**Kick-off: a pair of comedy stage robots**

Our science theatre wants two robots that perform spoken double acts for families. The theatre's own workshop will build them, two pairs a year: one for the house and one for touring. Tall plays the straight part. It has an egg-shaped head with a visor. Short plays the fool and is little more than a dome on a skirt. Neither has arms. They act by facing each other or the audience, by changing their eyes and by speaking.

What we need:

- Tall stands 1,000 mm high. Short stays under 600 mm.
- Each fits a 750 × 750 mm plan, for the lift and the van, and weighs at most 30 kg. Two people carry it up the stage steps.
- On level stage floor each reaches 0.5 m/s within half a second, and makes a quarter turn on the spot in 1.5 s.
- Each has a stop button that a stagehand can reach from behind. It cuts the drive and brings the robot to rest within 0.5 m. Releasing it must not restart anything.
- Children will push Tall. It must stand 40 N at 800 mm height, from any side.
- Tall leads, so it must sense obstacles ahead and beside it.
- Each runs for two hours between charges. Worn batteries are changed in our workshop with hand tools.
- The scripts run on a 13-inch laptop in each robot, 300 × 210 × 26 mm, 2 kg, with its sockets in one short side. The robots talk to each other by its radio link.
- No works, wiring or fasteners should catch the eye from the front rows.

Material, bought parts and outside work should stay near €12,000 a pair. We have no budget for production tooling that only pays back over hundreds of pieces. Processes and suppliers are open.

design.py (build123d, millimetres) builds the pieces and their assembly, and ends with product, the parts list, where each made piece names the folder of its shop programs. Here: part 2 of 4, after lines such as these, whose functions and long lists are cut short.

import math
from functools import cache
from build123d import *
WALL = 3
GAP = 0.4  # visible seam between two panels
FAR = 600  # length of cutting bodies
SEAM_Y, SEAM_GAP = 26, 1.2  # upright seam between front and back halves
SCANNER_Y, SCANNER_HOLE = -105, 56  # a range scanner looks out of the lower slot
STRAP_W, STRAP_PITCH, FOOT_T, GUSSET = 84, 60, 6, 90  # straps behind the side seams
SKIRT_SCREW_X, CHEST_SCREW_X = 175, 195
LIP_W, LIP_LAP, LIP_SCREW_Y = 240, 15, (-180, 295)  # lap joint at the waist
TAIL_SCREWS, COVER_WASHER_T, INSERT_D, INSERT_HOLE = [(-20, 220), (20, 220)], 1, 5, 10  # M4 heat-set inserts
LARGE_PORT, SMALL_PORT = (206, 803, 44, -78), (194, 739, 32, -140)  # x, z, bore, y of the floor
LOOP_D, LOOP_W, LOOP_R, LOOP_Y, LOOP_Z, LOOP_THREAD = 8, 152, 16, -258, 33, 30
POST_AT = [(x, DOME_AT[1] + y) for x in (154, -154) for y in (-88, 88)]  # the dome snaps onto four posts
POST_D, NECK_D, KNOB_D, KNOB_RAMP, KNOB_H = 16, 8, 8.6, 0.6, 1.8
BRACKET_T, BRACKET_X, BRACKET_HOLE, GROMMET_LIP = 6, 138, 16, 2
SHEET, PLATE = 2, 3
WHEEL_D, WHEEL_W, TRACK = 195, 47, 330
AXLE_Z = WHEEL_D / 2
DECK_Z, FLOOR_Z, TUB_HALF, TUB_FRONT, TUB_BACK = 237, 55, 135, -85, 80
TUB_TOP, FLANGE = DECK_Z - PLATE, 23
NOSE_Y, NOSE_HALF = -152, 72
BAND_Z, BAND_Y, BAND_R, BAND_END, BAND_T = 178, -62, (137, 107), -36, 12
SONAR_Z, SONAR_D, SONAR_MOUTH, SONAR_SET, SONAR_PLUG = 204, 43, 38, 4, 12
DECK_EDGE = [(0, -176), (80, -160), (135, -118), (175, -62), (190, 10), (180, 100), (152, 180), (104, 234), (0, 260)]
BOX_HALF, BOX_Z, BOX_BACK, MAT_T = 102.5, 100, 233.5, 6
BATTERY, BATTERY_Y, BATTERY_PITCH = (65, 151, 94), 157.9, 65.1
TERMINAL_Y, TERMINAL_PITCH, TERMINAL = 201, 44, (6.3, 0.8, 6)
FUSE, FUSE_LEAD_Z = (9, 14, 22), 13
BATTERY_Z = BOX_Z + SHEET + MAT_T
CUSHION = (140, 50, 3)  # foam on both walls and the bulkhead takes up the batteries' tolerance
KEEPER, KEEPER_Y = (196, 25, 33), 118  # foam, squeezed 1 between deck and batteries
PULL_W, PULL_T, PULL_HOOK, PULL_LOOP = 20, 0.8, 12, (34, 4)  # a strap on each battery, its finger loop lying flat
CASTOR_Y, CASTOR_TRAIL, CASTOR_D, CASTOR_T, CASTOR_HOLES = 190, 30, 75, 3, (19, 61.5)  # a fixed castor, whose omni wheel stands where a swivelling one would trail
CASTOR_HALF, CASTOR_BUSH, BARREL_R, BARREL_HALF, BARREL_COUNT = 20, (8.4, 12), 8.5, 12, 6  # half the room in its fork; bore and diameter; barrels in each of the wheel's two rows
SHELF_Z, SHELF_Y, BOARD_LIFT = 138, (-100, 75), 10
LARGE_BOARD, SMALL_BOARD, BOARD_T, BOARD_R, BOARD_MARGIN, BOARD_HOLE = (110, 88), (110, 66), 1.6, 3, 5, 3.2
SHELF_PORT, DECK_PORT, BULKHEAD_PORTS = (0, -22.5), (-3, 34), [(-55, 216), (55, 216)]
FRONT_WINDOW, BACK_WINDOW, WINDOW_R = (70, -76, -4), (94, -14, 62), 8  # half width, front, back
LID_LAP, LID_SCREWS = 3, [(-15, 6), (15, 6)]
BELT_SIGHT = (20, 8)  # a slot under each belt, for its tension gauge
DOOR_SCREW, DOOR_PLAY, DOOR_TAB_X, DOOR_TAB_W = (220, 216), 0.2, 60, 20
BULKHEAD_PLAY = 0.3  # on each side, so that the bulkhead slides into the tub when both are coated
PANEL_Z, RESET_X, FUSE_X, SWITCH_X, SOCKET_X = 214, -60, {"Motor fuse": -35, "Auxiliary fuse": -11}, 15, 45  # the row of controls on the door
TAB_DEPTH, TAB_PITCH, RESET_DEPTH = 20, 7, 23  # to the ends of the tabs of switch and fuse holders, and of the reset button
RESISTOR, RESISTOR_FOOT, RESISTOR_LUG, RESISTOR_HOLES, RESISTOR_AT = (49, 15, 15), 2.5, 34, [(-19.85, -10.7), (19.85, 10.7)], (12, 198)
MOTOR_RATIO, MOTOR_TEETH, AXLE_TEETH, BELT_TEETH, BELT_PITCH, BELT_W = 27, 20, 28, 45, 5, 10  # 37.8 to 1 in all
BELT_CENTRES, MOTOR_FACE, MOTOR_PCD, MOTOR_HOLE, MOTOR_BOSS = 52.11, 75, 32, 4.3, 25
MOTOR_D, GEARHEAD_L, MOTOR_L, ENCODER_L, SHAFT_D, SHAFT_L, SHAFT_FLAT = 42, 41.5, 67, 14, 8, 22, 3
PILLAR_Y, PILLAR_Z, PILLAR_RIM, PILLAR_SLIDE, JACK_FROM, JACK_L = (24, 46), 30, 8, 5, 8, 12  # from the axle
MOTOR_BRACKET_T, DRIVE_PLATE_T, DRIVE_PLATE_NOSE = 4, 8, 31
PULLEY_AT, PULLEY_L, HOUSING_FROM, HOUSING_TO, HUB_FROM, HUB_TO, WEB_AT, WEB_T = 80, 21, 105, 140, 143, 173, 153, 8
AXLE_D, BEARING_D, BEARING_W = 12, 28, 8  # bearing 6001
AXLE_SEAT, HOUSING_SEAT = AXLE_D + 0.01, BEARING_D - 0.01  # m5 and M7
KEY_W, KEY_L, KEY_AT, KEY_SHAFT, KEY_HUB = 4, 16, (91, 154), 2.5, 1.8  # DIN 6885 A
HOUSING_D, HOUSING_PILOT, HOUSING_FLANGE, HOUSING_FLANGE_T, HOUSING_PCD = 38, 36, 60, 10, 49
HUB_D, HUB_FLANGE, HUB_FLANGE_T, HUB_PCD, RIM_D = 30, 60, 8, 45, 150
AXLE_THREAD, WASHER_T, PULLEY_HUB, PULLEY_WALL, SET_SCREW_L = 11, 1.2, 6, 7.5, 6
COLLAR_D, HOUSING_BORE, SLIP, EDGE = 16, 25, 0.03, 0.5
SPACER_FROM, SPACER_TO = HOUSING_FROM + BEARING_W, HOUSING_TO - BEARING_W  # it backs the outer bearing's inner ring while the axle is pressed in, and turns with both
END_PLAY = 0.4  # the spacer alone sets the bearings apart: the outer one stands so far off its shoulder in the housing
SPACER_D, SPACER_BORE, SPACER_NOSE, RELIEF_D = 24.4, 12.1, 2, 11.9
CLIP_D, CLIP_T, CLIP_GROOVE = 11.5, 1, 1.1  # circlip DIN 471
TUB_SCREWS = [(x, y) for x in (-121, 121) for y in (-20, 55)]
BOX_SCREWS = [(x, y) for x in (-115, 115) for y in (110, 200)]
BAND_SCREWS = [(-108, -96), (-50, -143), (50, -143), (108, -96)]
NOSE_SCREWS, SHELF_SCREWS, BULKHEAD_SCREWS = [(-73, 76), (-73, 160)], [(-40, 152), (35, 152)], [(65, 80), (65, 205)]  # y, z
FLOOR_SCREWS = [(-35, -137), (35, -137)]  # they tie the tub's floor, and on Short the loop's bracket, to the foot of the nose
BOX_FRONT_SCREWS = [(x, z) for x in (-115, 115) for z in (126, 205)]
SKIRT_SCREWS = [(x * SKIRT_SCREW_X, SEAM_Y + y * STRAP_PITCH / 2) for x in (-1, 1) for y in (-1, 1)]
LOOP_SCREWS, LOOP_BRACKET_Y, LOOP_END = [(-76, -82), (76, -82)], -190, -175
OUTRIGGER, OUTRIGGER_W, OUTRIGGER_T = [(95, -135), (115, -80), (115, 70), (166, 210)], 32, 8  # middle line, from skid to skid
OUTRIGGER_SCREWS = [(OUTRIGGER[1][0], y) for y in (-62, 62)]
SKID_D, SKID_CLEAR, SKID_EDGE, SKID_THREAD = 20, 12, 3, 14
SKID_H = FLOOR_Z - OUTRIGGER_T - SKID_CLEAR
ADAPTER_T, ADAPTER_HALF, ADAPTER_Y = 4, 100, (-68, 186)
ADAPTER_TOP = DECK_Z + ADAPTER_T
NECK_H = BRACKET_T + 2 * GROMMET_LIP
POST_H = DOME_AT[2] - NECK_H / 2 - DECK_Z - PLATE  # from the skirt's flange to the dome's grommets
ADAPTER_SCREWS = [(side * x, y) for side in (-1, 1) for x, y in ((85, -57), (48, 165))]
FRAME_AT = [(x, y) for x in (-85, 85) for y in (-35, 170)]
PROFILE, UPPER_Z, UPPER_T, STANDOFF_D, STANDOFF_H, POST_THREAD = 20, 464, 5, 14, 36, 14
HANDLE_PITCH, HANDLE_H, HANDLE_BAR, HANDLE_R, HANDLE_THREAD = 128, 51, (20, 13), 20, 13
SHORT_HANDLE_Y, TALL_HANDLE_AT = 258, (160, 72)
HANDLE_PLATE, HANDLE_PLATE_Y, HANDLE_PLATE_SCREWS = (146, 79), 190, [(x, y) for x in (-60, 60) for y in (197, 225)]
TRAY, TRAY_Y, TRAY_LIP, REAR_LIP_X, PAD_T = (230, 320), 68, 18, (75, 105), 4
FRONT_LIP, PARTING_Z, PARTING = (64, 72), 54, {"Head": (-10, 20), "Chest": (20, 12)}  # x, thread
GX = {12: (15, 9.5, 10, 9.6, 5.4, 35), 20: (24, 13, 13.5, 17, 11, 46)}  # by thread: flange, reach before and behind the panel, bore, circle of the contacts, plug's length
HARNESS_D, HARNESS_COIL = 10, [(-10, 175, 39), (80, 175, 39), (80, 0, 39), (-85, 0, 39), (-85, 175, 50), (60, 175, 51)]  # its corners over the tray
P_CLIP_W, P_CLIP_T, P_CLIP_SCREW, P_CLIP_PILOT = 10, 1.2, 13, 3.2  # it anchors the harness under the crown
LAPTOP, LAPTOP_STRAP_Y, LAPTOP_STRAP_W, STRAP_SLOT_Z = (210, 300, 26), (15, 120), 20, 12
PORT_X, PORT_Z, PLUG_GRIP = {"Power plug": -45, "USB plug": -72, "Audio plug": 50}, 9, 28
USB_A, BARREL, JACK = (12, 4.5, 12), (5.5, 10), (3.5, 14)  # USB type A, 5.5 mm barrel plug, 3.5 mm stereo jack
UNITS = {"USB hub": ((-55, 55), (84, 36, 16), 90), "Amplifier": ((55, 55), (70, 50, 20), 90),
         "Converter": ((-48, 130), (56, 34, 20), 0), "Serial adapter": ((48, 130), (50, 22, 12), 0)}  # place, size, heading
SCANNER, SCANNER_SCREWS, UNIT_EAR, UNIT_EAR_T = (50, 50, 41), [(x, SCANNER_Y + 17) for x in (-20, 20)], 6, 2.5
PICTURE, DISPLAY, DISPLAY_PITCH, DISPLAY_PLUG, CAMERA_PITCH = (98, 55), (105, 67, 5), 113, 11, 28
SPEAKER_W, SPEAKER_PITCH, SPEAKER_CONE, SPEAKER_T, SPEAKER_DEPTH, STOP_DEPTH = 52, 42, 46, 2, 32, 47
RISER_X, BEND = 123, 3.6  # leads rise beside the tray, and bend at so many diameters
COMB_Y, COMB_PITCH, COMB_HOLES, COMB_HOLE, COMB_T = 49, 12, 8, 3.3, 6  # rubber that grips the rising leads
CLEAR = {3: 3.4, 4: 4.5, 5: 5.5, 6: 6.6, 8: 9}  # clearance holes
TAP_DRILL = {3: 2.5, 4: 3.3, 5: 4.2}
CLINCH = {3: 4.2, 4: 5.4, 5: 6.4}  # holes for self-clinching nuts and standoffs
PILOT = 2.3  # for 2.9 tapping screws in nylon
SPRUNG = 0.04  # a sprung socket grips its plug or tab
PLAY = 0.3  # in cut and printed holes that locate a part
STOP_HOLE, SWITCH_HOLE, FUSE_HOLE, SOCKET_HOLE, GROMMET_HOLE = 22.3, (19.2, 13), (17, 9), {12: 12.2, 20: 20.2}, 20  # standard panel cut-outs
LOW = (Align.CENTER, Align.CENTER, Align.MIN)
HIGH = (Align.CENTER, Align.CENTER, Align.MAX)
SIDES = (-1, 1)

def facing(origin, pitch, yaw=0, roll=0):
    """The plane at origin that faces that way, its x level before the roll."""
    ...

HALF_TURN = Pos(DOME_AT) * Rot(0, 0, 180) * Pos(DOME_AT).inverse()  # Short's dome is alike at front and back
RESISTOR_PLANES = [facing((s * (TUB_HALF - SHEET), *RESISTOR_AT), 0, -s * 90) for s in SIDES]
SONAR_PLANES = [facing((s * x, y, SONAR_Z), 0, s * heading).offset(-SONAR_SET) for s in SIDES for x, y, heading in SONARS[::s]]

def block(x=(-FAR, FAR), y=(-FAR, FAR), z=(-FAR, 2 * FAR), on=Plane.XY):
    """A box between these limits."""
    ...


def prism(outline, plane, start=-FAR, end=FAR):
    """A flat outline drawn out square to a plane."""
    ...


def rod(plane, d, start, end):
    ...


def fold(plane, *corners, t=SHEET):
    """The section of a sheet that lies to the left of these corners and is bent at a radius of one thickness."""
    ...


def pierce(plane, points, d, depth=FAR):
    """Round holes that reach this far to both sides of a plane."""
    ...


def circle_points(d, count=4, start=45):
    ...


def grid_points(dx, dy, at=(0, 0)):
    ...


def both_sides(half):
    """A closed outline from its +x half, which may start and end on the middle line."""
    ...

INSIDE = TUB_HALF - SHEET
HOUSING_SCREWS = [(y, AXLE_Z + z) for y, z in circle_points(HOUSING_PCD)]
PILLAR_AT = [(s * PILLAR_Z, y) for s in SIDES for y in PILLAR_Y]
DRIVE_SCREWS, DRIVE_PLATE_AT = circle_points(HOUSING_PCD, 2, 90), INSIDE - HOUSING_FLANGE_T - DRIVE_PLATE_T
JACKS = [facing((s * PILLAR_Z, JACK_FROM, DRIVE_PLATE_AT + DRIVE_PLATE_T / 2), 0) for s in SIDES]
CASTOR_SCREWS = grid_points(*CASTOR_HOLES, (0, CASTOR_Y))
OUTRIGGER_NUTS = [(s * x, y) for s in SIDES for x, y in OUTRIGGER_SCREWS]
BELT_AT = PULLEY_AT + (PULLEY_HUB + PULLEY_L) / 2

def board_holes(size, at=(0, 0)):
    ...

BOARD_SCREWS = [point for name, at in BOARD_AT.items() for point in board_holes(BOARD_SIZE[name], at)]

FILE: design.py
def make_tub():
    lip = TUB_HALF - FLANGE
    with BuildPart() as tub:
        corners = (-lip, TUB_TOP), (-TUB_HALF, TUB_TOP), (-TUB_HALF, FLOOR_Z), (TUB_HALF, FLOOR_Z), (TUB_HALF, TUB_TOP), (lip, TUB_TOP)
        extrude(fold(Plane.XZ.offset(-TUB_BACK), *corners), amount=TUB_BACK - TUB_FRONT, dir=(0, -1, 0))
        add(block(y=(-FAR, BAND_END), z=(BAND_Z, FAR)), mode=Mode.SUBTRACT)  # room for the sonar band
        with BuildSketch(Plane.XY.offset(FLOOR_Z)):  # floor of the nose
            Polygon(both_sides([(NOSE_HALF, NOSE_Y), (TUB_HALF - 4 * SHEET, TUB_FRONT)]), align=None)
        extrude(amount=SHEET)
        with BuildSketch(Plane.XY.offset(FLOOR_Z)):
            with Locations([(s * BELT_AT, s * sum(PILLAR_Y) / 2) for s in SIDES]):
                SlotOverall(*BELT_SIGHT, rotation=90)
        extrude(amount=SHEET, mode=Mode.SUBTRACT)
        pierce(Plane.XY.offset(FLOOR_Z), LOOP_SCREWS + OUTRIGGER_NUTS, CLINCH[4], SHEET)
        pierce(Plane.XY.offset(FLOOR_Z), FLOOR_SCREWS, CLEAR[4], SHEET)
        pierce(Plane.XY.offset(TUB_TOP), TUB_SCREWS, CLINCH[4], SHEET)
        pierce(Plane.YZ, [(0, AXLE_Z)], HOUSING_PILOT + PLAY)
        pierce(Plane.YZ, HOUSING_SCREWS + NOSE_SCREWS + SHELF_SCREWS + BULKHEAD_SCREWS, CLEAR[4])
        for plane in RESISTOR_PLANES:
            pierce(plane, RESISTOR_HOLES, CLINCH[3], SHEET)
    return tub.part


def make_nose():
    back = NOSE_SCREWS[0][0] + 12
    with BuildPart() as nose:
        corners = (-INSIDE, back), (-INSIDE, TUB_FRONT), (-NOSE_HALF, NOSE_Y), (NOSE_HALF, NOSE_Y), (INSIDE, TUB_FRONT), (INSIDE, back)
        extrude(fold(Plane.XY.offset(BAND_Z), *corners), amount=BAND_Z - FLOOR_Z - 2 * SHEET, dir=(0, 0, -1))
        (x, y), floor = FLOOR_SCREWS[1], FLOOR_Z + SHEET
        add(block((-x - 14, x + 14), z=(floor, floor + 5 * SHEET)), mode=Mode.SUBTRACT)  # with a relief on each side of the foot
        extrude(fold(Plane.YZ, (NOSE_Y, floor + 20), (NOSE_Y, floor), (y + 9, floor)), amount=x + 12, both=True)
        pierce(Plane.XY, FLOOR_SCREWS, CLINCH[4])
        pierce(Plane.YZ, NOSE_SCREWS, CLINCH[4])
    return nose.part


def make_bulkhead():
    half, front, bottom, top = INSIDE - BULKHEAD_PLAY, BULKHEAD_SCREWS[0][0] - 11, FLOOR_Z + 2 * SHEET, TUB_TOP - 2 * SHEET
    with BuildPart() as bulkhead:
        corners = (half, front), (half, TUB_BACK), (-half, TUB_BACK), (-half, front)
        extrude(fold(Plane.XY.offset(bottom), *corners), amount=top - bottom, dir=(0, 0, 1))
        pierce(Plane.YZ, BULKHEAD_SCREWS, CLINCH[4])
        pierce(Plane.XZ, BOX_FRONT_SCREWS, CLINCH[4])
        pierce(Plane.XZ, BULKHEAD_PORTS, GROMMET_HOLE)
    return bulkhead.part


def make_shelf():
    (front, back), edge = SHELF_Y, INSIDE - 4 * SHEET
    (y0, z), (y1, _) = SHELF_SCREWS
    with BuildPart() as shelf:
        with BuildSketch(Plane.XY.offset(SHELF_Z)):
            Polygon(both_sides([(edge - 12, front), (edge, front + 13), (edge, back)]), align=None)
        extrude(amount=SHEET)
        corners = (-INSIDE, z + 10), (-INSIDE, SHELF_Z), (INSIDE, SHELF_Z), (INSIDE, z + 10)
        extrude(fold(Plane.XZ.offset(12 - y0), *corners), amount=y1 - y0 + 24, dir=(0, 1, 0))
        pierce(Plane.YZ, SHELF_SCREWS, CLINCH[4])
        pierce(Plane.XY, BOARD_SCREWS, CLINCH[3])
        pierce(Plane.XY, [SHELF_PORT], GROMMET_HOLE)
    return shelf.part


def make_battery_box():
    wing, back = BOX_HALF + FLANGE + 3, BOX_BACK + SHEET
    (_, y0), (_, y1), (_, z0), (_, z1) = *BOX_SCREWS[:2], *BOX_FRONT_SCREWS[:2]
    with BuildPart() as box:
        corners = (-BOX_HALF, TUB_TOP - 4 * SHEET), (-BOX_HALF, BOX_Z), (BOX_HALF, BOX_Z), (BOX_HALF, TUB_TOP - 4 * SHEET)
        extrude(fold(Plane.XZ.offset(-back), *corners), amount=back - TUB_BACK - 4 * SHEET, dir=(0, -1, 0))
        add(block((-BOX_HALF + 10, BOX_HALF - 10), (back, back + 6), (BOX_Z, BOX_Z + SHEET)))  # sill of the door
        under_deck = fold(Plane.XZ.offset(14 - y0), (wing, TUB_TOP), (BOX_HALF - SHEET, TUB_TOP), (BOX_HALF - SHEET, TUB_TOP - 20))
        on_bulkhead = fold(Plane.XY.offset(z0 - 12), (BOX_HALF - SHEET, TUB_BACK + 20), (BOX_HALF - SHEET, TUB_BACK), (wing, TUB_BACK))
        wings = [extrude(under_deck, amount=y1 - y0 + 28, dir=(0, 1, 0)), extrude(on_bulkhead, amount=z1 - z0 + 24, dir=(0, 0, 1))]
        mirror(wings, Plane.YZ)
        with Locations((0, BOX_BACK + SHEET / 2, BOX_Z)), GridLocations(2 * DOOR_TAB_X, 0, 2, 1):
            Box(DOOR_TAB_W + 0.5, SHEET + 0.5, 3 * SHEET, mode=Mode.SUBTRACT)
        pierce(Plane.XY, BOX_SCREWS, CLINCH[4])
        pierce(Plane.XZ, BOX_FRONT_SCREWS, CLEAR[4])
        pierce(Plane.XY, CASTOR_SCREWS, CLEAR[8])
        pierce(Plane.YZ, [DOOR_SCREW], CLEAR[4])
    return box.part


def make_door():
    half, (y, z), sill = BOX_HALF - SHEET - DOOR_PLAY, DOOR_SCREW, BOX_Z + SHEET
    with BuildPart() as door:
        with BuildSketch(Plane.XZ.offset(-BOX_BACK)):
            with Locations((0, sill)):
                Rectangle(2 * half - 6 * SHEET, z + 12 - sill, align=(Align.CENTER, Align.MIN))
                with GridLocations(2 * DOOR_TAB_X, 0, 2, 1):
                    RectangleRounded(DOOR_TAB_W, 8, 1)
        extrude(amount=-SHEET)
        corners = (half, y - 10), (half, BOX_BACK + SHEET), (-half, BOX_BACK + SHEET), (-half, y - 10)
        extrude(fold(Plane.XY.offset(z - 9), *corners), amount=21, dir=(0, 0, 1))
        with BuildSketch(Plane.XZ.offset(-BOX_BACK)):
            with Locations((SWITCH_X, PANEL_Z)):
                Rectangle(*SWITCH_HOLE)
            with Locations([(x, PANEL_Z) for x in FUSE_X.values()]):
                Rectangle(*FUSE_HOLE)
            with Locations((RESET_X, PANEL_Z), (SOCKET_X, PANEL_Z)):
                Circle(SOCKET_HOLE[12] / 2)
            with Locations((0, BATTERY_Z + 45)), GridLocations(14, 0, 9, 1):  # the batteries breathe here
                SlotOverall(50, 4, rotation=90)
        extrude(amount=-SHEET, mode=Mode.SUBTRACT)
        pierce(Plane.YZ, [DOOR_SCREW], CLINCH[4])
    return door.part


def window_outline(*windows):
    with BuildSketch() as outline:
        for half, front, back in windows:
            with Locations((0, (front + back) / 2)):
                Rectangle(2 * half, back - front)
        fillet(outline.vertices(), WINDOW_R)
    return outline.sketch


def make_deck():
    with BuildPart() as deck:
        with BuildSketch(Plane.XY.offset(TUB_TOP)) as outline:
            Polygon(both_sides(DECK_EDGE), align=None)
            fillet(outline.vertices(), 90)
            add(window_outline(FRONT_WINDOW, BACK_WINDOW), mode=Mode.SUBTRACT)
        extrude(amount=PLATE)
        pierce(Plane.XY, TUB_SCREWS + BOX_SCREWS, CLEAR[4])
        pierce(Plane.XY, SKIRT_SCREWS + TAIL_SCREWS + POST_AT + HANDLE_PLATE_SCREWS, CLINCH[4])
        pierce(Plane.XY, ADAPTER_SCREWS, CLINCH[5])
        pierce(Plane.XY, FRAME_AT, 10.5)  # the heads under the adapter plate locate it here
        pierce(Plane.XY, SCANNER_SCREWS + BAND_SCREWS, CLEAR[3])
    return deck.part


def band_plan(inset):
    a, b = (r - inset for r in BAND_R)
    with BuildSketch() as plan:
        with Locations((0, BAND_Y)):
            Ellipse(a, b)
            Rectangle(2 * a, FAR, align=(Align.CENTER, Align.MAX), mode=Mode.INTERSECT)
            Rectangle(2 * a, BAND_END - GAP - BAND_Y, align=(Align.CENTER, Align.MIN))
    return plan.sketch


def make_sonar_band():
    with BuildPart() as band:
        add(prism(band_plan(0), Plane.XY, BAND_Z, TUB_TOP))
        add(prism(band_plan(BAND_T), Plane.XY, BAND_Z + 3, TUB_TOP - 8), mode=Mode.SUBTRACT)
        add(prism(band_plan(34), Plane.XY), mode=Mode.SUBTRACT)
        for plane in SONAR_PLANES:
            add(rod(plane, SONAR_MOUTH, -1, 20), mode=Mode.SUBTRACT)
            add(rod(plane, SONAR_D + 2 * PLAY, -BAND_T, 0), mode=Mode.SUBTRACT)
        pierce(Plane.XY.offset(TUB_TOP), BAND_SCREWS, PILOT, 8)
    return band.part


def make_mat():
    with BuildPart() as mat:
        with BuildSketch():
            with Locations((0, BATTERY_Y + 3)):
                RectangleRounded(2 * BOX_HALF - 10, BATTERY[1] - 8, 6)
            with Locations((0, CASTOR_Y)), GridLocations(0, CASTOR_HOLES[1], 1, 2):
                SlotCenterToCenter(CASTOR_HOLES[0], 18, mode=Mode.SUBTRACT)
        extrude(amount=MAT_T)
    return mat.part


def make_cushion():
    with BuildPart() as cushion:
        with BuildSketch():
            RectangleRounded(*CUSHION[:2], 6)
        extrude(amount=CUSHION[2])
    return cushion.part


def make_keeper():
    with BuildPart() as keeper:
        with BuildSketch():
            RectangleRounded(KEEPER[0], KEEPER[2], 3)
            with Locations([(x, 0) for x, _ in BULKHEAD_PORTS]):
                Circle(GROMMET_HOLE / 2, mode=Mode.SUBTRACT)
        extrude(amount=KEEPER[1])
    return keeper.part


# ---------------------------------------------------------------- wheel drive: z runs along the axle, from the robot's middle
def turned(*corners):
    """A half section, (radius, z) at each corner, for a body of revolution."""
    with BuildSketch(Plane.XZ) as section:
        Polygon(corners, align=None)
    return section.sketch


def make_housing():
    flange = INSIDE - HOUSING_FLANGE_T
    with BuildPart() as housing:
        for d, z0, z1 in (HOUSING_D, HOUSING_FROM, flange), (HOUSING_FLANGE, flange, INSIDE), (HOUSING_PILOT, INSIDE, HOUSING_TO):
            add(rod(Plane.XY, d, z0, z1))
        Cylinder(HOUSING_BORE / 2, FAR, mode=Mode.SUBTRACT)
        for z0, z1 in (HOUSING_FROM, SPACER_FROM), (SPACER_TO - END_PLAY, HOUSING_TO):
            add(rod(Plane.XY, HOUSING_SEAT, z0, z1), mode=Mode.SUBTRACT)
        ends = housing.edges().group_by(Axis.Z)
        chamfer(ends[0] + ends[-1], EDGE)
        pierce(Plane.XY, circle_points(HOUSING_PCD) + DRIVE_SCREWS, 4)
    return housing.part


def make_axle():
    end, groove = HUB_TO - EDGE, HOUSING_FROM - CLIP_GROOVE
    with BuildPart() as axle:
        for d, z0, z1 in ((AXLE_D - SLIP, PULLEY_AT, groove), (CLIP_D, groove, HOUSING_FROM), (AXLE_SEAT, HOUSING_FROM, SPACER_FROM), (RELIEF_D, SPACER_FROM, SPACER_TO),
                          (AXLE_SEAT, SPACER_TO, HOUSING_TO), (COLLAR_D, HOUSING_TO, HUB_FROM), (AXLE_D - SLIP, HUB_FROM, end)):
            add(rod(Plane.XY, d, z0, z1))
        ends = axle.edges().group_by(Axis.Z)
        chamfer(ends[0] + ends[-1], EDGE)
        with BuildSketch(Plane.YZ.offset(AXLE_D / 2 - KEY_SHAFT)):
            with Locations([(0, z) for z in KEY_AT]):
                SlotOverall(KEY_L, KEY_W, rotation=90)
        extrude(amount=KEY_W, mode=Mode.SUBTRACT)
        add(rod(Plane.XY, 5, end - AXLE_THREAD, end), mode=Mode.SUBTRACT)
        add(rod(Plane.XY, TAP_DRILL[5], end - AXLE_THREAD - 3, end), mode=Mode.SUBTRACT)
    return axle.part


def make_bearing_spacer():
    """Its noses touch the inner rings only; its body keeps it in line in the housing until the axle is in."""
    with BuildPart() as spacer:
        add(rod(Plane.XY, COLLAR_D, SPACER_FROM, SPACER_TO))
        add(rod(Plane.XY, SPACER_D, SPACER_FROM + SPACER_NOSE, SPACER_TO - SPACER_NOSE))
        Cylinder(SPACER_BORE / 2, FAR, mode=Mode.SUBTRACT)
        ends = spacer.edges().group_by(Axis.Z)
        chamfer([end.sort_by(SortBy.RADIUS)[0] for end in (ends[0], ends[-1])], EDGE)
    return spacer.part


def make_hub():
    with BuildPart() as hub:
        add(rod(Plane.XY, HUB_D, HUB_FROM, HUB_TO))
        add(rod(Plane.XY, HUB_FLANGE, WEB_AT - HUB_FLANGE_T, WEB_AT))
        Cylinder(AXLE_D / 2, FAR, mode=Mode.SUBTRACT)
        ends = hub.edges().group_by(Axis.Z)
        chamfer(ends[0] + ends[-1], EDGE)
        add(block((0, AXLE_D / 2 + KEY_HUB), (-KEY_W / 2, KEY_W / 2)), mode=Mode.SUBTRACT)
        pierce(Plane.XY, circle_points(HUB_PCD), 5)
    return hub.part


def make_motor_bracket():
    wing, (near, far) = PILLAR_Z + PILLAR_RIM, PILLAR_Y
    with BuildPart() as bracket:
        with BuildSketch(Plane.XY.offset(MOTOR_FACE)) as outline:
            Polygon(both_sides([(wing, near - PILLAR_RIM), (wing, far + PILLAR_RIM), (MOTOR_PCD / 2, BELT_CENTRES + MOTOR_D / 2 + 1)]), align=None)
            fillet(outline.vertices(), PILLAR_RIM)
        extrude(amount=MOTOR_BRACKET_T)
        pierce(Plane.XY, PILLAR_AT, CLEAR[5])
        pierce(Plane.XY, [(0, BELT_CENTRES)], MOTOR_BOSS + PLAY)
        pierce(Plane.XY.shift_origin((0, BELT_CENTRES)), circle_points(MOTOR_PCD), MOTOR_HOLE)
    return bracket.part


def make_drive_plate():
    """It sits on the housing's barrel and is screwed to its flange. The jack screws bear on the shanks of the nearer pillars' screws."""
    nose, wing, end = HOUSING_D / 2 + 6, PILLAR_Z + PILLAR_RIM, PILLAR_Y[1] + PILLAR_SLIDE / 2 + PILLAR_RIM
    with BuildPart() as plate:
        with BuildSketch(Plane.XY.offset(DRIVE_PLATE_AT)) as outline:
            Polygon(both_sides([(PILLAR_RIM, -DRIVE_PLATE_NOSE), (nose, -nose / 2), (nose, JACK_FROM), (wing, JACK_FROM), (wing, end)]), align=None)
            fillet(outline.vertices(), 2)
            Circle((HOUSING_D + PLAY) / 2, mode=Mode.SUBTRACT)
            with Locations(PILLAR_AT):
                SlotCenterToCenter(PILLAR_SLIDE, CLEAR[5], rotation=90, mode=Mode.SUBTRACT)
        extrude(amount=DRIVE_PLATE_T)
        pierce(Plane.XY, DRIVE_SCREWS, CLEAR[4])
        for plane in JACKS:
            add(rod(plane, 4, JACK_FROM - PILLAR_Y[0] + PILLAR_SLIDE / 2, 0), mode=Mode.SUBTRACT)
    return plate.part


def bare_board(size):
    with BuildPart() as board:
        with BuildSketch():
            RectangleRounded(*size, BOARD_R)
            with Locations(board_holes(size)):
                Circle(BOARD_HOLE / 2, mode=Mode.SUBTRACT)
        extrude(amount=BOARD_T)
    return board.part


def make_large_board():
    return bare_board(LARGE_BOARD)


def make_small_board():
    return bare_board(SMALL_BOARD)


def make_outrigger():
    with BuildPart() as outrigger:
        with BuildSketch():
            for start, end in zip(OUTRIGGER, OUTRIGGER[1:]):
                SlotCenterPoint((Vector(start) + Vector(end)) / 2, end, OUTRIGGER_W)
        extrude(amount=OUTRIGGER_T)
        pierce(Plane.XY, OUTRIGGER_SCREWS, CLEAR[4])
        pierce(Plane.XY, [OUTRIGGER[0], OUTRIGGER[-1]], CLEAR[5])
    return outrigger.part


def make_skid():
    with BuildPart() as skid:
        Cylinder(SKID_D / 2, SKID_H, align=LOW)
        chamfer(skid.edges().group_by(Axis.Z)[0], SKID_EDGE)
        add(rod(Plane.XY, 5, SKID_H - SKID_THREAD, SKID_H), mode=Mode.SUBTRACT)
        add(rod(Plane.XY, TAP_DRILL[5], SKID_H - SKID_THREAD - 3, SKID_H), mode=Mode.SUBTRACT)
    return skid.part


def make_castor_fork():
    """It holds the omni wheel's axle under its rear screws."""
    half, axle = CASTOR_HALF + CASTOR_T, (CASTOR_TRAIL, CASTOR_D / 2 - BOX_Z)
    with BuildPart() as fork:
        with BuildSketch(Plane.YZ):
            with Locations(axle):
                Circle(12)
            Rectangle(77, 18)
            make_hull()
        extrude(amount=2 * half, both=True)
        corners = (half, -BOX_Z), (half, 0), (-half, 0), (-half, -BOX_Z)
        extrude(fold(Plane.XZ.offset(-100), *corners, t=CASTOR_T), amount=200, dir=(0, -1, 0), mode=Mode.INTERSECT)
        pierce(Plane.XY, grid_points(*CASTOR_HOLES), CLEAR[8])
        pierce(Plane.YZ, [axle], CLEAR[8])
    return fork.part


# ================================================================ frames
def unit_screws(name):
    (x, y), (length, _, _), heading = UNITS[name]
    return [(x + u, y + v) for u, v in circle_points(length + 2 * UNIT_EAR, 2, heading)]


UNIT_SCREWS = [point for name in UNITS for point in unit_screws(name)]
CHEST_SCREWS = grid_points(2 * CHEST_SCREW_X, STRAP_PITCH, (0, SEAM_Y))
LIP_SCREWS = [(0, y) for y in LIP_SCREW_Y]
SHORT_HANDLE_SCREWS = [(s * HANDLE_PITCH / 2, SHORT_HANDLE_Y) for s in SIDES]
TALL_HANDLE_SCREWS = grid_points(2 * TALL_HANDLE_AT[0], HANDLE_PITCH, (0, TALL_HANDLE_AT[1]))
PARTING_PLANES = {name: facing((x, TRAY_Y - TRAY[1] / 2, PARTING_Z), 0, 180) for name, (x, _) in PARTING.items()}

def make_adapter_plate():
    front, back = ADAPTER_Y
    with BuildPart() as plate:
        with BuildSketch(Plane.XY.offset(DECK_Z)):
            with Locations((0, (front + back) / 2)):
                RectangleRounded(2 * ADAPTER_HALF, back - front, 12)
            add(window_outline(FRONT_WINDOW), mode=Mode.SUBTRACT)
        extrude(amount=ADAPTER_T)
        pierce(Plane.XY, ADAPTER_SCREWS + FRAME_AT, CLEAR[5])
        pierce(Plane.XY, UNIT_SCREWS, 3)
        pierce(Plane.XY, LID_SCREWS, 4)
        pierce(Plane.XY, [DECK_PORT], GROMMET_HOLE)
    return plate.part


def make_service_lid():
    (half, front, back), (x, y) = FRONT_WINDOW, LID_SCREWS[1]
    with BuildPart() as lid:
        with BuildSketch():
            add(window_outline((half + LID_LAP, front, back + LID_LAP), (x + 10, back, y + 12)))
            with Locations(LID_SCREWS):
                Circle(CLEAR[4] / 2, mode=Mode.SUBTRACT)
        extrude(amount=SHEET)
    return lid.part


def profile_outline():
    """20 x 20 aluminium profile with four 6 mm slots."""
    half = PROFILE / 2
    side = [(half, -half), (half, -3), (half - 1.8, -3), (half - 1.8, -5.5), (6.6, -5.5), (4, -2.9), (4, 2.9), (6.6, 5.5), (half - 1.8, 5.5), (half - 1.8, 3), (half, 3)]
    return [point for c, s in ((1, 0), (0, 1), (-1, 0), (0, -1)) for point in ((c * x - s * y, s * x + c * y) for x, y in side)]


def make_post():
    length = UPPER_Z - ADAPTER_TOP
    with BuildPart() as post:
        with BuildSketch():
            Polygon(profile_outline(), align=None)
            Circle(TAP_DRILL[5] / 2, mode=Mode.SUBTRACT)
        extrude(amount=length)
        with Locations((0, 0, 0), (0, 0, length)):
            Cylinder(2.5, 2 * POST_THREAD, mode=Mode.SUBTRACT)
    return post.part


def make_standoff():
    with BuildPart() as standoff:
        Cylinder(STANDOFF_D / 2, STANDOFF_H, align=LOW)
        chamfer(standoff.edges().filter_by(GeomType.CIRCLE), EDGE)
        Cylinder(TAP_DRILL[5] / 2, STANDOFF_H, align=LOW, mode=Mode.SUBTRACT)
        with Locations((0, 0, 0), (0, 0, STANDOFF_H)):
            Cylinder(2.5, 2 * POST_THREAD, mode=Mode.SUBTRACT)
    return standoff.part


def make_upper_plate():
    (front, back), wing = LIP_SCREW_Y, CHEST_SCREW_X + 16
    with BuildPart() as plate:
        with BuildSketch(Plane.XY.offset(UPPER_Z)) as outline:
            Polygon(both_sides([(18, front - 12), (wing, SEAM_Y - 46), (wing, SEAM_Y + 46), (175, 150), (108, 196), (18, back + 12)]), align=None)
            fillet(outline.vertices(), 12)
            with BuildSketch(mode=Mode.SUBTRACT) as windows:
                Polygon((0, front + 22), (98, -62), (-98, -62), align=None)
                Polygon((0, back - 22), (-72, 196), (72, 196), align=None)
                for s in SIDES:
                    Polygon([(s * x, y) for x, y in ((104, -16), (140, 0), (140, 135), (104, 151))][::s], align=None)
                with Locations((0, TRAY_Y)):
                    Rectangle(150, 190)
                fillet(windows.vertices(), 10)
        extrude(amount=UPPER_T)
        pierce(Plane.XY, FRAME_AT, CLEAR[5])
        pierce(Plane.XY, TALL_HANDLE_SCREWS, CLEAR[6])
        pierce(Plane.XY, CHEST_SCREWS, CLINCH[4])
        pierce(Plane.XY, LIP_SCREWS, CLEAR[4])
    return plate.part


def make_handle_plate():
    """It carries Short's handle out past the deck's tail."""
    with BuildPart() as plate:
        with BuildSketch(Plane.XY.offset(DECK_Z)):
            with Locations((0, HANDLE_PLATE_Y)):
                RectangleRounded(*HANDLE_PLATE, 6, align=(Align.CENTER, Align.MIN))
        extrude(amount=UPPER_T)
        pierce(Plane.XY, HANDLE_PLATE_SCREWS, CLEAR[4])
        pierce(Plane.XY, SHORT_HANDLE_SCREWS, CLEAR[6])
    return plate.part


def make_tray():
    (w, length), end = TRAY, TRAY_Y + TRAY[1] / 2
    with BuildPart() as tray:
        corners = (-w / 2, TRAY_LIP), (-w / 2, 0), (w / 2, 0), (w / 2, TRAY_LIP)
        extrude(fold(Plane.XZ.offset(4 * SHEET - end), *corners), amount=length - 8 * SHEET, dir=(0, -1, 0))
        extrude(fold(Plane.YZ, (end - length, FRONT_LIP[1]), (end - length, 0), (TRAY_Y, 0)), amount=FRONT_LIP[0] / 2, both=True)
        fillet(tray.edges().filter_by(Axis.Y).group_by(Axis.Z)[-1], 8)
        rear_lip = extrude(fold(Plane.YZ.offset(REAR_LIP_X[0]), (TRAY_Y, 0), (end, 0), (end, TRAY_LIP)), amount=REAR_LIP_X[1] - REAR_LIP_X[0], dir=(1, 0, 0))
        mirror(rear_lip, Plane.YZ)  # between these two the fingers go round Short's handle
        for name, (_, d) in PARTING.items():
            pierce(PARTING_PLANES[name], [(0, 0)], SOCKET_HOLE[d], SHEET)
        with BuildSketch(Plane.YZ):
            with Locations([(y, STRAP_SLOT_Z) for y in LAPTOP_STRAP_Y]):
                SlotOverall(LAPTOP_STRAP_W + 5, 3)
        extrude(amount=w, both=True, mode=Mode.SUBTRACT)
        extrude(tray_vents(), amount=SHEET, mode=Mode.SUBTRACT)
        pierce(Plane.XY, FRAME_AT, CLEAR[5])
    return tray.part


def tray_vents():
    """Air for the laptop."""
    with BuildSketch() as vents:
        with Locations((0, TRAY_Y)), GridLocations(0, 92, 1, 3):
            RectangleRounded(130, 70, 15)
    return vents.sketch


def make_pad():
    with BuildPart() as pad:
        with BuildSketch():
            with Locations((0, TRAY_Y)):
                RectangleRounded(*LAPTOP[:2], 10)
            with Locations(FRAME_AT):
                Circle(6, mode=Mode.SUBTRACT)
            add(tray_vents(), mode=Mode.SUBTRACT)
        extrude(amount=PAD_T)
    return pad.part


def make_dome_post():
    """A bush of the dome snaps over its knob, which squeezes the 4 mm wall by 0.3; both ramps lean 27 degrees."""
    bore, neck, knob, top = CLEAR[4] / 2, NECK_D / 2, POST_H + NECK_H, POST_H + NECK_H + KNOB_H
    with BuildPart() as post:
        revolve(turned((bore, 0), (POST_D / 2, 0), (POST_D / 2, POST_H), (neck, POST_H), (neck, knob), (KNOB_D / 2, knob + KNOB_RAMP),
                       (KNOB_D / 2, top - KNOB_RAMP), (neck, top), (bore, top)), Axis.Z)
    return post.part


def make_cable_comb():
    reach = RISER_X - TRAY[0] / 2
    with BuildPart() as comb:
        with BuildSketch():
            with Locations((-reach, 0)):
                Rectangle(reach + 5, (COMB_HOLES + 1) * COMB_PITCH, align=(Align.MIN, Align.CENTER))
            with GridLocations(0, COMB_PITCH, 1, COMB_HOLES):
                Circle(COMB_HOLE / 2, mode=Mode.SUBTRACT)
                Rectangle(6, 1.5, align=(Align.MIN, Align.CENTER), mode=Mode.SUBTRACT)  # the lead is pushed in through this slit
        extrude(amount=COMB_T)
    return comb.part


def make_loop_bracket():
    with BuildPart() as bracket:
        corners = (LOOP_SCREWS[0][1] + 8, FLOOR_Z), (LOOP_BRACKET_Y, FLOOR_Z), (LOOP_BRACKET_Y, LOOP_Z - 12)
        extrude(fold(Plane.YZ, *corners, t=PLATE), amount=LOOP_W / 2 + 13, both=True)
        pierce(Plane.XY, LOOP_SCREWS + FLOOR_SCREWS, CLEAR[4])
        pierce(Plane.XZ, [(s * LOOP_W / 2, LOOP_Z) for s in SIDES], CLEAR[8])
    return bracket.part


def make_loop():
    with BuildPart() as loop:
        with BuildLine() as path:
            FilletPolyline((-LOOP_W / 2, LOOP_END), (-LOOP_W / 2, LOOP_Y), (LOOP_W / 2, LOOP_Y), (LOOP_W / 2, LOOP_END), radius=LOOP_R)
        with BuildSketch(Plane(path.line @ 0, z_dir=path.line % 0)):
            Circle(LOOP_D / 2)
        sweep()
    return loop.part


def grille(port):
    with BuildPart() as disc:
        Cylinder(port[2] / 2, WALL, align=LOW)
    return disc.part


def make_large_grille():
    return grille(LARGE_PORT)


def make_small_grille():
    return grille(SMALL_PORT)


# ================================================================ bought parts
def make_screw(d, length):
    """ISO 7380 button head."""
    head, height, key = {3: (5.7, 1.65, 2), 4: (7.6, 2.2, 2.5), 5: (9.5, 2.75, 3), 6: (10.5, 3.3, 4), 8: (14, 4.4, 5)}[d]
    with BuildPart() as screw:
        revolve(turned((0, -length), (d / 2, -length), (d / 2, 0), (head / 2, 0), (head / 2, 0.2 * height), (0.3 * head, height), (0, height)), Axis.Z)
        with BuildSketch(Plane.XY.offset(height)):
            RegularPolygon(key / 2, 6, major_radius=False)
        extrude(amount=-0.6 * height, mode=Mode.SUBTRACT)
    return screw.part


def make_tapping_screw(d, length):
    with BuildPart() as screw:
        revolve(turned((0, -length), (0.3, -length), (d / 2, 0.8 * d - length), (d / 2, 0), (0.95 * d, 0), (0.95 * d, 0.48 * d), (0.62 * d, 0.83 * d), (0, 0.83 * d)), Axis.Z)
        with Locations((0, 0, 0.83 * d)), PolarLocations(0, 2, angular_range=180):
            Box(d, 0.6, d / 2, mode=Mode.SUBTRACT)
    return screw.part


def make_sleeve(bore, d, z0, z1):
    """Washers, magnets, pins, inserts, standoffs and bearing rings."""
    with BuildPart() as sleeve:
        revolve(turned((bore / 2, z0), (d / 2, z0), (d / 2, z1), (bore / 2, z1)), Axis.Z)
    return sleeve.part


def make_clinch_nut(d):
    body, high = {3: (6.3, 1.5), 4: (7.9, 2), 5: (8.7, 2)}[d]
    with BuildPart() as nut:
        revolve(turned((d / 2, -0.9), (CLINCH[d] / 2, -0.9), (CLINCH[d] / 2, 0), (body / 2, 0), (body / 2, high), (d / 2, high)), Axis.Z)
    return nut.part


def make_nut(d, flats, height):
    with BuildPart() as nut:
        with BuildSketch():
            RegularPolygon(flats / 2, 6, major_radius=False)
            Circle(d / 2, mode=Mode.SUBTRACT)
        extrude(amount=height)
    return nut.part


def make_lock_nut():
    with BuildPart() as nut:
        add(make_nut(8, 13, 6.8))
        revolve(turned((4, 6.8), (6.1, 6.8), (5.2, 9.2), (4, 9.2)), Axis.Z)  # collar round the nylon ring
    return nut.part


def make_set_screw(length):
    with BuildPart() as screw:
        Cylinder(2, length, align=HIGH)
        with BuildSketch():
            RegularPolygon(1, 6, major_radius=False)
        extrude(amount=-2.5, mode=Mode.SUBTRACT)
    return screw.part


def make_thumb_screw():
    with BuildPart() as screw:
        revolve(turned((0, -8), (2, -8), (2, 0), (4, 0), (4, 6), (8, 6), (8, 9.5), (0, 9.5)), Axis.Z)
        with PolarLocations(8, 16):
            Cylinder(0.5, 20, mode=Mode.SUBTRACT)
    return screw.part


def make_grommet(panel, lip, hole=GROMMET_HOLE, bore=15):
    r, t = hole / 2, GROMMET_LIP
    with BuildPart() as grommet:
        revolve(turned((bore / 2, t), (r + 2.5, t), (r + 2.5, 0), (r, 0), (r, -panel), (r + lip, -panel), (r + lip - 0.6, -panel - t), (bore / 2, -panel - t)), Axis.Z)
    return grommet.part


def make_circlip():
    with BuildPart() as clip:
        with BuildSketch():
            Circle(CLIP_D / 2 + 1.8)
            with Locations((0, -CLIP_D / 2 - 1.3)):
                RectangleRounded(10, 3.6, 1)
            Circle(CLIP_D / 2, mode=Mode.SUBTRACT)
            Rectangle(3.3, AXLE_D, align=(Align.CENTER, Align.MAX), mode=Mode.SUBTRACT)
        extrude(amount=CLIP_T)
    return clip.part


def make_key():
    with BuildPart() as key:
        with BuildSketch():
            SlotOverall(KEY_L, KEY_W)
        extrude(amount=KEY_W)
    return key.part


def make_gearhead():
    with BuildPart() as gearhead:
        Cylinder(MOTOR_D / 2, GEARHEAD_L, align=HIGH)
        Cylinder(MOTOR_BOSS / 2, 2.5, align=LOW)
        pierce(Plane.XY, circle_points(MOTOR_PCD), 4, 8)
        pierce(Plane.XY, [(0, 0)], SHAFT_D + 0.2, 8)
    return gearhead.part


def make_motor():
    """The can, and the optical encoder under its cap."""
    with BuildPart() as motor:
        add(rod(Plane.XY, MOTOR_D - 0.2, -GEARHEAD_L - MOTOR_L, -GEARHEAD_L))
        add(rod(Plane.XY, MOTOR_D - 4, -GEARHEAD_L - MOTOR_L - ENCODER_L, -GEARHEAD_L))
        with Locations((-8, 0, -GEARHEAD_L - MOTOR_L - ENCODER_L)):
            Box(5, 15, 4, align=HIGH)
    return motor.part


def make_motor_shaft():
    with BuildPart() as shaft:
        add(rod(Plane.XY, SHAFT_D, -8, SHAFT_L))
        add(block((SHAFT_FLAT, SHAFT_D), z=(SHAFT_L - 16, SHAFT_L)), mode=Mode.SUBTRACT)
    return shaft.part


def on_belt(s, h=0):
    """The point that lies s along the belt and h outside its pitch line; the axle is at the origin and the motor on +y."""
    r1, r2 = (teeth * BELT_PITCH / math.tau for teeth in (AXLE_TEETH, MOTOR_TEETH))
    lean = math.asin((r1 - r2) / BELT_CENTRES)
    run, wrap = BELT_CENTRES * math.cos(lean), r2 * (math.pi - 2 * lean)
    turn = lean + min(max(s - run, 0), wrap) / r2 + max(s - 2 * run - wrap, 0) / r1
    across = min(max(min(s, 2 * run + wrap - s) / run, 0), 1)
    r = r1 + (r2 - r1) * across + h
    return r * math.cos(turn), BELT_CENTRES * across + r * math.sin(turn)


def make_belt():
    tooth = ((-1.3, -0.5), (-0.85, -1.7), (0.85, -1.7), (1.3, -0.5))
    with BuildPart() as belt:
        with BuildSketch():
            Polygon([on_belt(k * BELT_PITCH / 2, 0.6) for k in range(2 * BELT_TEETH)], align=None)
            Polygon([on_belt((k + 0.5) * BELT_PITCH + s, h) for k in range(BELT_TEETH) for s, h in tooth], align=None, mode=Mode.SUBTRACT)
        extrude(amount=BELT_W / 2, both=True)
    return belt.part


def pulley(teeth, bore, centre, meshing):
    """A flanged T5 pulley; one groove lies under the belt's tooth of that number."""
    r, (x, y) = teeth * BELT_PITCH / math.tau - 0.5, on_belt((meshing + 0.5) * BELT_PITCH)
    with BuildPart() as wheel:
        with BuildSketch(Plane.XY.offset(PULLEY_HUB)):
            Circle(r)
            with PolarLocations(r, teeth, math.degrees(math.atan2(y - centre, x))):
                Polygon((0.3, 1.7), (-1.9, 0.9), (-1.9, -0.9), (0.3, -1.7), align=None, mode=Mode.SUBTRACT)
        extrude(amount=PULLEY_L - PULLEY_HUB)
        with Locations((0, 0, PULLEY_HUB), (0, 0, PULLEY_L - 1.5)):
            Cylinder(r + 2.5, 1.5, align=LOW)
        Cylinder(bore / 2 + PULLEY_WALL, PULLEY_HUB, align=LOW)
        Cylinder(bore / 2, FAR, mode=Mode.SUBTRACT)
    return wheel.part


def make_motor_pulley():
    with BuildPart() as wheel:
        add(pulley(MOTOR_TEETH, SHAFT_D, BELT_CENTRES, 14))
        add(rod(Plane.YZ.shift_origin((0, 0, PULLEY_HUB / 2)), 4, 0, 20), mode=Mode.SUBTRACT)
    return wheel.part


def make_axle_pulley():
    with BuildPart() as wheel:
        add(pulley(AXLE_TEETH, AXLE_D, 0, 37))
        add(block((0, AXLE_D / 2 + KEY_HUB), (-KEY_W / 2, KEY_W / 2)), mode=Mode.SUBTRACT)
        add(rod(Plane.XZ.shift_origin((0, 0, PULLEY_HUB / 2)), 4, 0, 20), mode=Mode.SUBTRACT)
    return wheel.part


def make_rim():
    with BuildPart() as rim:
        with Locations((0, 0, TRACK / 2)):
            Cylinder(RIM_D / 2, WHEEL_W - 4)
            Cylinder(RIM_D / 2 - 3, WHEEL_W, mode=Mode.SUBTRACT)
        add(rod(Plane.XY, RIM_D - 2, WEB_AT, WEB_AT + WEB_T))
        pierce(Plane.XY, [(0, 0)], HUB_D + 0.2)
        pierce(Plane.XY, circle_points(HUB_PCD), CLEAR[5])
        pierce(Plane.XY, circle_points(102, 6), 34)
    return rim.part


def make_tyre():
    with BuildPart() as tyre:
        with Locations((0, 0, TRACK / 2)):
            Cylinder(WHEEL_D / 2, WHEEL_W)
            fillet(tyre.edges().filter_by(GeomType.CIRCLE), 14)
            Cylinder(RIM_D / 2, WHEEL_W, mode=Mode.SUBTRACT)
        for s in SIDES:  # tread
            with Locations((0, 0, TRACK / 2 + s * (WHEEL_W / 4 + 3))), PolarLocations(WHEEL_D / 2, 18, 5 * s):
                Box(8, 8, WHEEL_W / 2, mode=Mode.SUBTRACT)
    return tyre.part


def make_castor_wheel():
    """An omni wheel: two rows of barrels, which roll sideways, on one hub."""
    r, centre = CASTOR_D / 2, (0, CASTOR_TRAIL, CASTOR_D / 2 - BOX_Z)
    out = r - BARREL_R
    section = turned((0, -BARREL_HALF), *[(math.sqrt(r**2 - z**2) - out, z) for z in range(-BARREL_HALF, BARREL_HALF + 1, 2)], (0, BARREL_HALF))
    with BuildPart() as wheel:
        barrel = revolve(section, Axis.Z, mode=Mode.PRIVATE)
        with Locations(Plane.YZ.shift_origin(centre)):
            Cylinder(out - 3, 30)
            Cylinder(10, 2 * CASTOR_HALF - 0.5)
        for s in SIDES:
            for k in range(BARREL_COUNT):
                add(Pos(centre) * Rot((k + (s > 0) / 2) * 360 / BARREL_COUNT, 0, 0) * Pos(s * (BARREL_R + 0.5), out, 0) * barrel)
        with Locations(Plane.YZ.shift_origin(centre)):
            Cylinder(CASTOR_BUSH[1] / 2 + 0.05, 60, mode=Mode.SUBTRACT)
    return wheel.part


def make_battery():
    with BuildPart() as battery:
        Box(*BATTERY, align=LOW)
        fillet(battery.edges().filter_by(Axis.Z), 3)
        with Locations((0, TERMINAL_Y - BATTERY_Y, BATTERY[2])), GridLocations(TERMINAL_PITCH, 0, 2, 1):
            Box(*TERMINAL, align=LOW)  # 6.3 mm tabs
    return battery.part


def make_pull_strap():
    """It hooks over the battery's inner end and is stuck along its top."""
    (_, length, top), (loop, high) = BATTERY, PULL_LOOP
    middle = length / 2 - 1.5 - loop / 2
    with BuildPart() as strap:
        with BuildSketch(Plane.YZ):
            inner, outer = -length / 2, -length / 2 - PULL_T
            Polygon((outer, top - PULL_HOOK), (inner, top - PULL_HOOK), (inner, top), (middle, top), (middle, top + PULL_T), (outer, top + PULL_T), align=None)
            with Locations((middle, top + high / 2)):
                SlotOverall(loop, high)
                SlotOverall(loop - 2 * PULL_T, high - 2 * PULL_T, mode=Mode.SUBTRACT)
        extrude(amount=PULL_W / 2, both=True)
    return strap.part


def make_battery_fuse():
    """A holder that is pushed on the plus tab, with a mini blade fuse standing in it."""
    with BuildPart() as holder:
        Box(*FUSE[:2], FUSE[2] - 4, align=LOW)
        Box(3.8, 10.9, FUSE[2], align=LOW)
        Box(TERMINAL[0], TERMINAL[1] - SPRUNG, TERMINAL[2], align=LOW, mode=Mode.SUBTRACT)
    return holder.part


def make_sonar():
    """An electrostatic disc behind a pierced guard, with its driver on the back."""
    with BuildPart() as sonar:
        Cylinder(SONAR_D / 2, 8, align=HIGH)
        add(rod(Plane.XY, SONAR_MOUTH - 1, 0, 1.5))
        add(rod(Plane.XY, SONAR_MOUTH - 6, 0.8, 1.5), mode=Mode.SUBTRACT)
        with Locations((0, 0, -8)):
            Box(12, 6, SONAR_PLUG - 8, align=HIGH)
    return sonar.part


def add_snap_in_case(w, h):
    """A bezel, and behind it a case with two wedges and two tabs, for a cut-out of this size."""
    Box(w + 1.8, h + 2, 2, align=LOW)
    Box(w - 0.1, h - 0.1, 12.5, align=HIGH)
    wedges = both_sides([(w / 2 - 0.1, -8), (w / 2 + 0.6, -SHEET)])
    add(prism(Face(Wire.make_polygon(wedges)), Plane.XZ, -3, 3))
    with Locations((0, 0, -12.5)), GridLocations(TAB_PITCH, 0, 2, 1):
        Box(0.8, 4.8, TAB_DEPTH - 12.5, align=HIGH)


def make_switch():
    with BuildPart() as switch:
        add_snap_in_case(*SWITCH_HOLE)
        with BuildSketch(Plane.XZ):
            Polygon((-8, 2), (8, 2), (8, 5), (0, 3), (-8, 2.5), align=None)  # rocker
        extrude(amount=3, both=True)
    return switch.part


def make_panel_fuse():
    """A holder, with the head of its mini blade fuse standing out to be gripped."""
    with BuildPart() as holder:
        add_snap_in_case(*FUSE_HOLE)
        Box(10.9, 3.8, 8, align=LOW)
    return holder.part


def make_socket(d, contacts, pins=0):
    """A keyed GX socket, whose flange lies behind the panel. pins: how far they stand in its bore, if its contacts are male."""
    flange, front, depth, bore, circle, _ = GX[d]
    with BuildPart() as socket:
        revolve(turned((0, 3.5 - depth), (d / 2, 3.5 - depth), (d / 2, -2), (flange / 2, -2), (flange / 2, 0), (d / 2, 0), (d / 2, front), (bore / 2, front), (bore / 2, 1), (0, 1)), Axis.Z)
        with Locations((0, bore / 2, 1)):
            Box(2.2, 1.2, front, align=LOW, mode=Mode.SUBTRACT)
        with Locations((0, 0, -depth)), PolarLocations(circle / 2, contacts):
            Cylinder(0.5, depth + 1 + pins, align=LOW)
    return socket.part


def make_cable_plug(d):
    """The GX plug as it sits in its socket: sleeve with key, screwed ring, body and cable clamp."""
    ring, front, _, bore, _, length = GX[d]
    sleeve, mouth, clamp = bore / 2 - 0.15, SHEET + 2.5, d / 4 + 2
    with BuildPart() as plug:
        revolve(turned((0, 1), (sleeve, 1), (sleeve, front), (d / 2, front), (d / 2, mouth), (ring / 2, mouth), (ring / 2, front + 3.5), (d / 2 + 0.5, front + 3.5),
                       (d / 2 + 0.5, length - 11), (clamp, length - 8), (clamp, length), (0, length)), Axis.Z)
        with Locations((0, sleeve, 1)):
            Box(1.8, 0.9, front - 1, align=LOW)
        with Locations((0, 0, length - 1)):
            Box(d + 1, 5, 5, align=HIGH)
    return plug.part


def make_harness_clip():
    """A P-clip, drawn closed; the harness runs along y."""
    r = HARNESS_D / 2 + P_CLIP_T
    with BuildPart() as clip:
        with BuildSketch(Plane.XZ):
            Rectangle(P_CLIP_SCREW + 5, 2 * P_CLIP_T, align=(Align.MIN, Align.MIN))
            with Locations((0, r)):
                Circle(r)
                Circle(HARNESS_D / 2, mode=Mode.SUBTRACT)
        extrude(amount=P_CLIP_W / 2, both=True)
        pierce(Plane.XY, [(P_CLIP_SCREW, 0)], CLEAR[4])
    return clip.part


def make_handle():
    feet, top = [(s * HANDLE_PITCH / 2, 0) for s in SIDES], HANDLE_H - HANDLE_BAR[1] / 2
    with BuildPart() as handle:
        with BuildLine(Plane.XZ):
            FilletPolyline(feet[0], (feet[0][0], top), (feet[1][0], top), feet[1], radius=HANDLE_R)
        with BuildSketch():
            with Locations(feet[0]):
                SlotOverall(*HANDLE_BAR, rotation=90)
        sweep()
        pierce(Plane.XY, feet, 6, HANDLE_THREAD)
    return handle.part


def make_resistor():
    """A ribbed aluminium case with two feet, and a lug at each end."""
    length, width, height = RESISTOR
    x, y = RESISTOR_HOLES[1]
    with BuildPart() as resistor:
        Box(length, width, height, align=LOW)
        with Locations((0, 0, height)), GridLocations(0, 4, 1, 3):
            Box(length, 2, 1.5, align=HIGH, mode=Mode.SUBTRACT)
        with Locations(RESISTOR_HOLES):
            Box(length - 2 * x, 2 * y - width + 1, RESISTOR_FOOT, align=LOW)
        with Locations((0, 0, height / 2)):
            Box(2 * RESISTOR_LUG + 4, 4, 1, align=HIGH)
        pierce(Plane.XY, RESISTOR_HOLES, BOARD_HOLE)
    return resistor.part


def make_reset_button():
    with BuildPart() as button:
        revolve(turned((0, -18), (5, -18), (5, -12), (6, -12), (6, 0), (7, 0), (7, 0.7), (6.2, 1.5), (4.5, 1.5), (4.5, 3.5), (0, 3.5)), Axis.Z)
        with Locations((0, 0, -18)), GridLocations(5, 0, 2, 1):
            Box(0.5, 2.2, RESET_DEPTH - 18, align=HIGH)
    return button.part


def make_stop_body():
    with BuildPart() as body:
        revolve(turned((0, -13), (11, -13), (11, 0), (14.75, 0), (14.75, 11), (0, 11)), Axis.Z)
    return body.part


def make_stop_head():
    with BuildPart() as head:
        add(rod(Plane.XY, 40, 20, 39))
        fillet(head.edges().group_by(Axis.Z)[-1], 9.5)
        add(rod(Plane.XY, 18, 11, 20))
    return head.part


def make_stop_contacts():
    with BuildPart() as contacts:
        add(block((-14.75, 14.75), (-14.75, 14.75), (-19, -13)))
        add(block((-19, 19), (-4.85, 4.85), (-STOP_DEPTH, -19)))
    return contacts.part


def make_speaker():
    with BuildPart() as speaker:
        with BuildSketch():
            RectangleRounded(SPEAKER_W, SPEAKER_W, 5)
            with GridLocations(SPEAKER_PITCH, SPEAKER_PITCH, 2, 2):
                Circle(CLEAR[3] / 2, mode=Mode.SUBTRACT)
        extrude(amount=-SPEAKER_T)
        revolve(turned((0, -SPEAKER_DEPTH), (20, -SPEAKER_DEPTH), (20, -18), (23.4, -SPEAKER_T), (0, -SPEAKER_T)), Axis.Z)
        revolve(turned((0, -11), (8, -14), (21.5, 0), (0, 0)), Axis.Z, mode=Mode.SUBTRACT)
    return speaker.part


def make_display():
    w, h, t = DISPLAY
    with BuildPart() as display:
        Box(w, h, t, align=HIGH)
        Box(*PICTURE, 1, align=HIGH, mode=Mode.SUBTRACT)
        with Locations((0, 0, -t)):
            Box(DISPLAY_PITCH + 8, h - 12, BOARD_T, align=HIGH)
            Box(12, 8, DISPLAY_PLUG - t, align=HIGH)
        pierce(Plane.XY, circle_points(DISPLAY_PITCH, 2, 0), CLEAR[3])
    return display.part


def make_screen():
    with BuildPart() as screen:
        Box(*PICTURE, 1, align=HIGH)
    return screen.part


def make_camera():
    with BuildPart() as camera:
        Box(CAMERA_PITCH + 7, 20, BOARD_T, align=HIGH)
        Box(10, 6, 6, align=HIGH)
        Cylinder(7, 11, align=LOW)
        pierce(Plane.XY, circle_points(CAMERA_PITCH, 2, 0), CLEAR[3])
    return camera.part


def make_scanner():
    with BuildPart() as scanner:
        Box(*SCANNER, align=LOW)
        fillet(scanner.edges().filter_by(Axis.Z), 3)
        revolve(turned((0, SCANNER[2]), (22, SCANNER[2]), (22, 49), (19, 49), (21, 66), (19, 70), (0, 70)), Axis.Z)
        pierce(Plane.XY, [(x, y - SCANNER_Y) for x, y in SCANNER_SCREWS], 3, 6)
    return scanner.part


def make_unit(name):
    """A cased module with two ears."""
    length, width, height = UNITS[name][1]
    with BuildPart() as unit:
        Box(length, width, height, align=LOW)
        fillet(unit.edges().filter_by(Axis.Z), 3)
        Box(length + 4 * UNIT_EAR, 2 * UNIT_EAR, UNIT_EAR_T, align=LOW)
        pierce(Plane.XY, circle_points(length + 2 * UNIT_EAR, 2, 0), CLEAR[3])
    return unit.part


PORTS = {name: facing((x, -LAPTOP[1] / 2, PORT_Z), 0) for name, x in PORT_X.items()}


def make_laptop():
    w, length, h = LAPTOP
    with BuildPart() as laptop:
        for z0, z1 in (0, h - 8), (h - 7, h):  # base and closed lid
            with BuildSketch(Plane.XY.offset(z0)):
                RectangleRounded(w, length, 10)
            extrude(amount=z1 - z0)
        Box(w - 8, length - 8, h, align=LOW)
        with Locations(PORTS["USB plug"]):
            Box(USB_A[0] - SPRUNG, USB_A[1] - SPRUNG, USB_A[2], align=HIGH, mode=Mode.SUBTRACT)
        for name, (d, depth) in ("Power plug", BARREL), ("Audio plug", JACK):
            add(rod(PORTS[name], d - SPRUNG, -depth, 0), mode=Mode.SUBTRACT)
    return laptop.part


def make_usb_plug():
    with BuildPart() as plug:
        with BuildSketch():
            RectangleRounded(16, 8, 2.4)
        extrude(amount=PLUG_GRIP - 9)
        Cylinder(3, PLUG_GRIP, align=LOW)
        Box(*USB_A, align=HIGH)
    return plug.part


def make_round_plug(d, length):
    with BuildPart() as plug:
        revolve(turned((0, -length), (d / 2, -length), (d / 2, 0), (5, 0), (5, PLUG_GRIP - 9), (3, PLUG_GRIP), (0, PLUG_GRIP)), Axis.Z)
    return plug.part


def make_laptop_strap():
    """Hook-and-loop tape over the laptop, folded back through the tray's lips."""
    lip, top, t = TRAY[0] / 2, SHEET + PAD_T + LAPTOP[2], 1
    half = [(lip - SHEET - t, TRAY_LIP), (lip - SHEET - t, STRAP_SLOT_Z + 0.5), (lip + t, STRAP_SLOT_Z + 0.5), (lip + t, TRAY_LIP + 0.5), (LAPTOP[0] / 2 + 0.5, top + t)]
    under = [(LAPTOP[0] / 2, top), (lip, TRAY_LIP), (lip, STRAP_SLOT_Z + 1.5), (lip - SHEET, STRAP_SLOT_Z + 1.5), (lip - SHEET, TRAY_LIP)]
    with BuildPart() as strap:
        with BuildSketch(Plane.XZ):
            Polygon([*half, (0, top + t), (0, top), *under], align=None)
            mirror(about=Plane.YZ)
        extrude(amount=LAPTOP_STRAP_W / 2, both=True)
    return strap.part


# ================================================================ where each piece sits, in its robot's frame
HERE, FLIP = Location(), Rot(180, 0, 0)
HALVES = [HERE, Rot(0, 0, 180)]  # the right drive is the left one, turned round
AXLES = [half * Location((0, 0, AXLE_Z), (0, 90, 0)) for half in HALVES]
MOTORS = [half * Location((MOTOR_FACE, BELT_CENTRES, AXLE_Z), (0, 90, 0)) for half in HALVES]
DOOR = facing((0, BOX_BACK + SHEET, PANEL_Z), 0, 180).location
DOMES = [HERE, HALF_TURN]
BATTERIES = [Pos(k * BATTERY_PITCH, BATTERY_Y, BATTERY_Z) for k in (-1, 0, 1)]
STANDOFF_TOP, BOARD_Z, BATTERY_MID = ADAPTER_TOP + STANDOFF_H, SHELF_Z + BOARD_LIFT, BATTERY_Z + BATTERY[2] / 2


def on_top(points, z):
    return [Pos(x, y, z) for x, y in points]


def below(points, z):
    return [place * FLIP for place in on_top(points, z)]


def on_walls(points, half=TUB_HALF):
    return [Location((s * half, y, z), (0, s * 90, 0)) for s in SIDES for y, z in points]


def from_behind(points, y):
    return [Location((x, y, z), (-90, 0, 0)) for x, z in points]


def moved(places, z=0, points=((0, 0),), turn=HERE):
    return [place * Pos(x, y, z) * turn for place in places for x, y in points]


def behind(screws, grip):
    """The nuts of these screws."""
    return moved(screws, -grip, turn=FLIP)
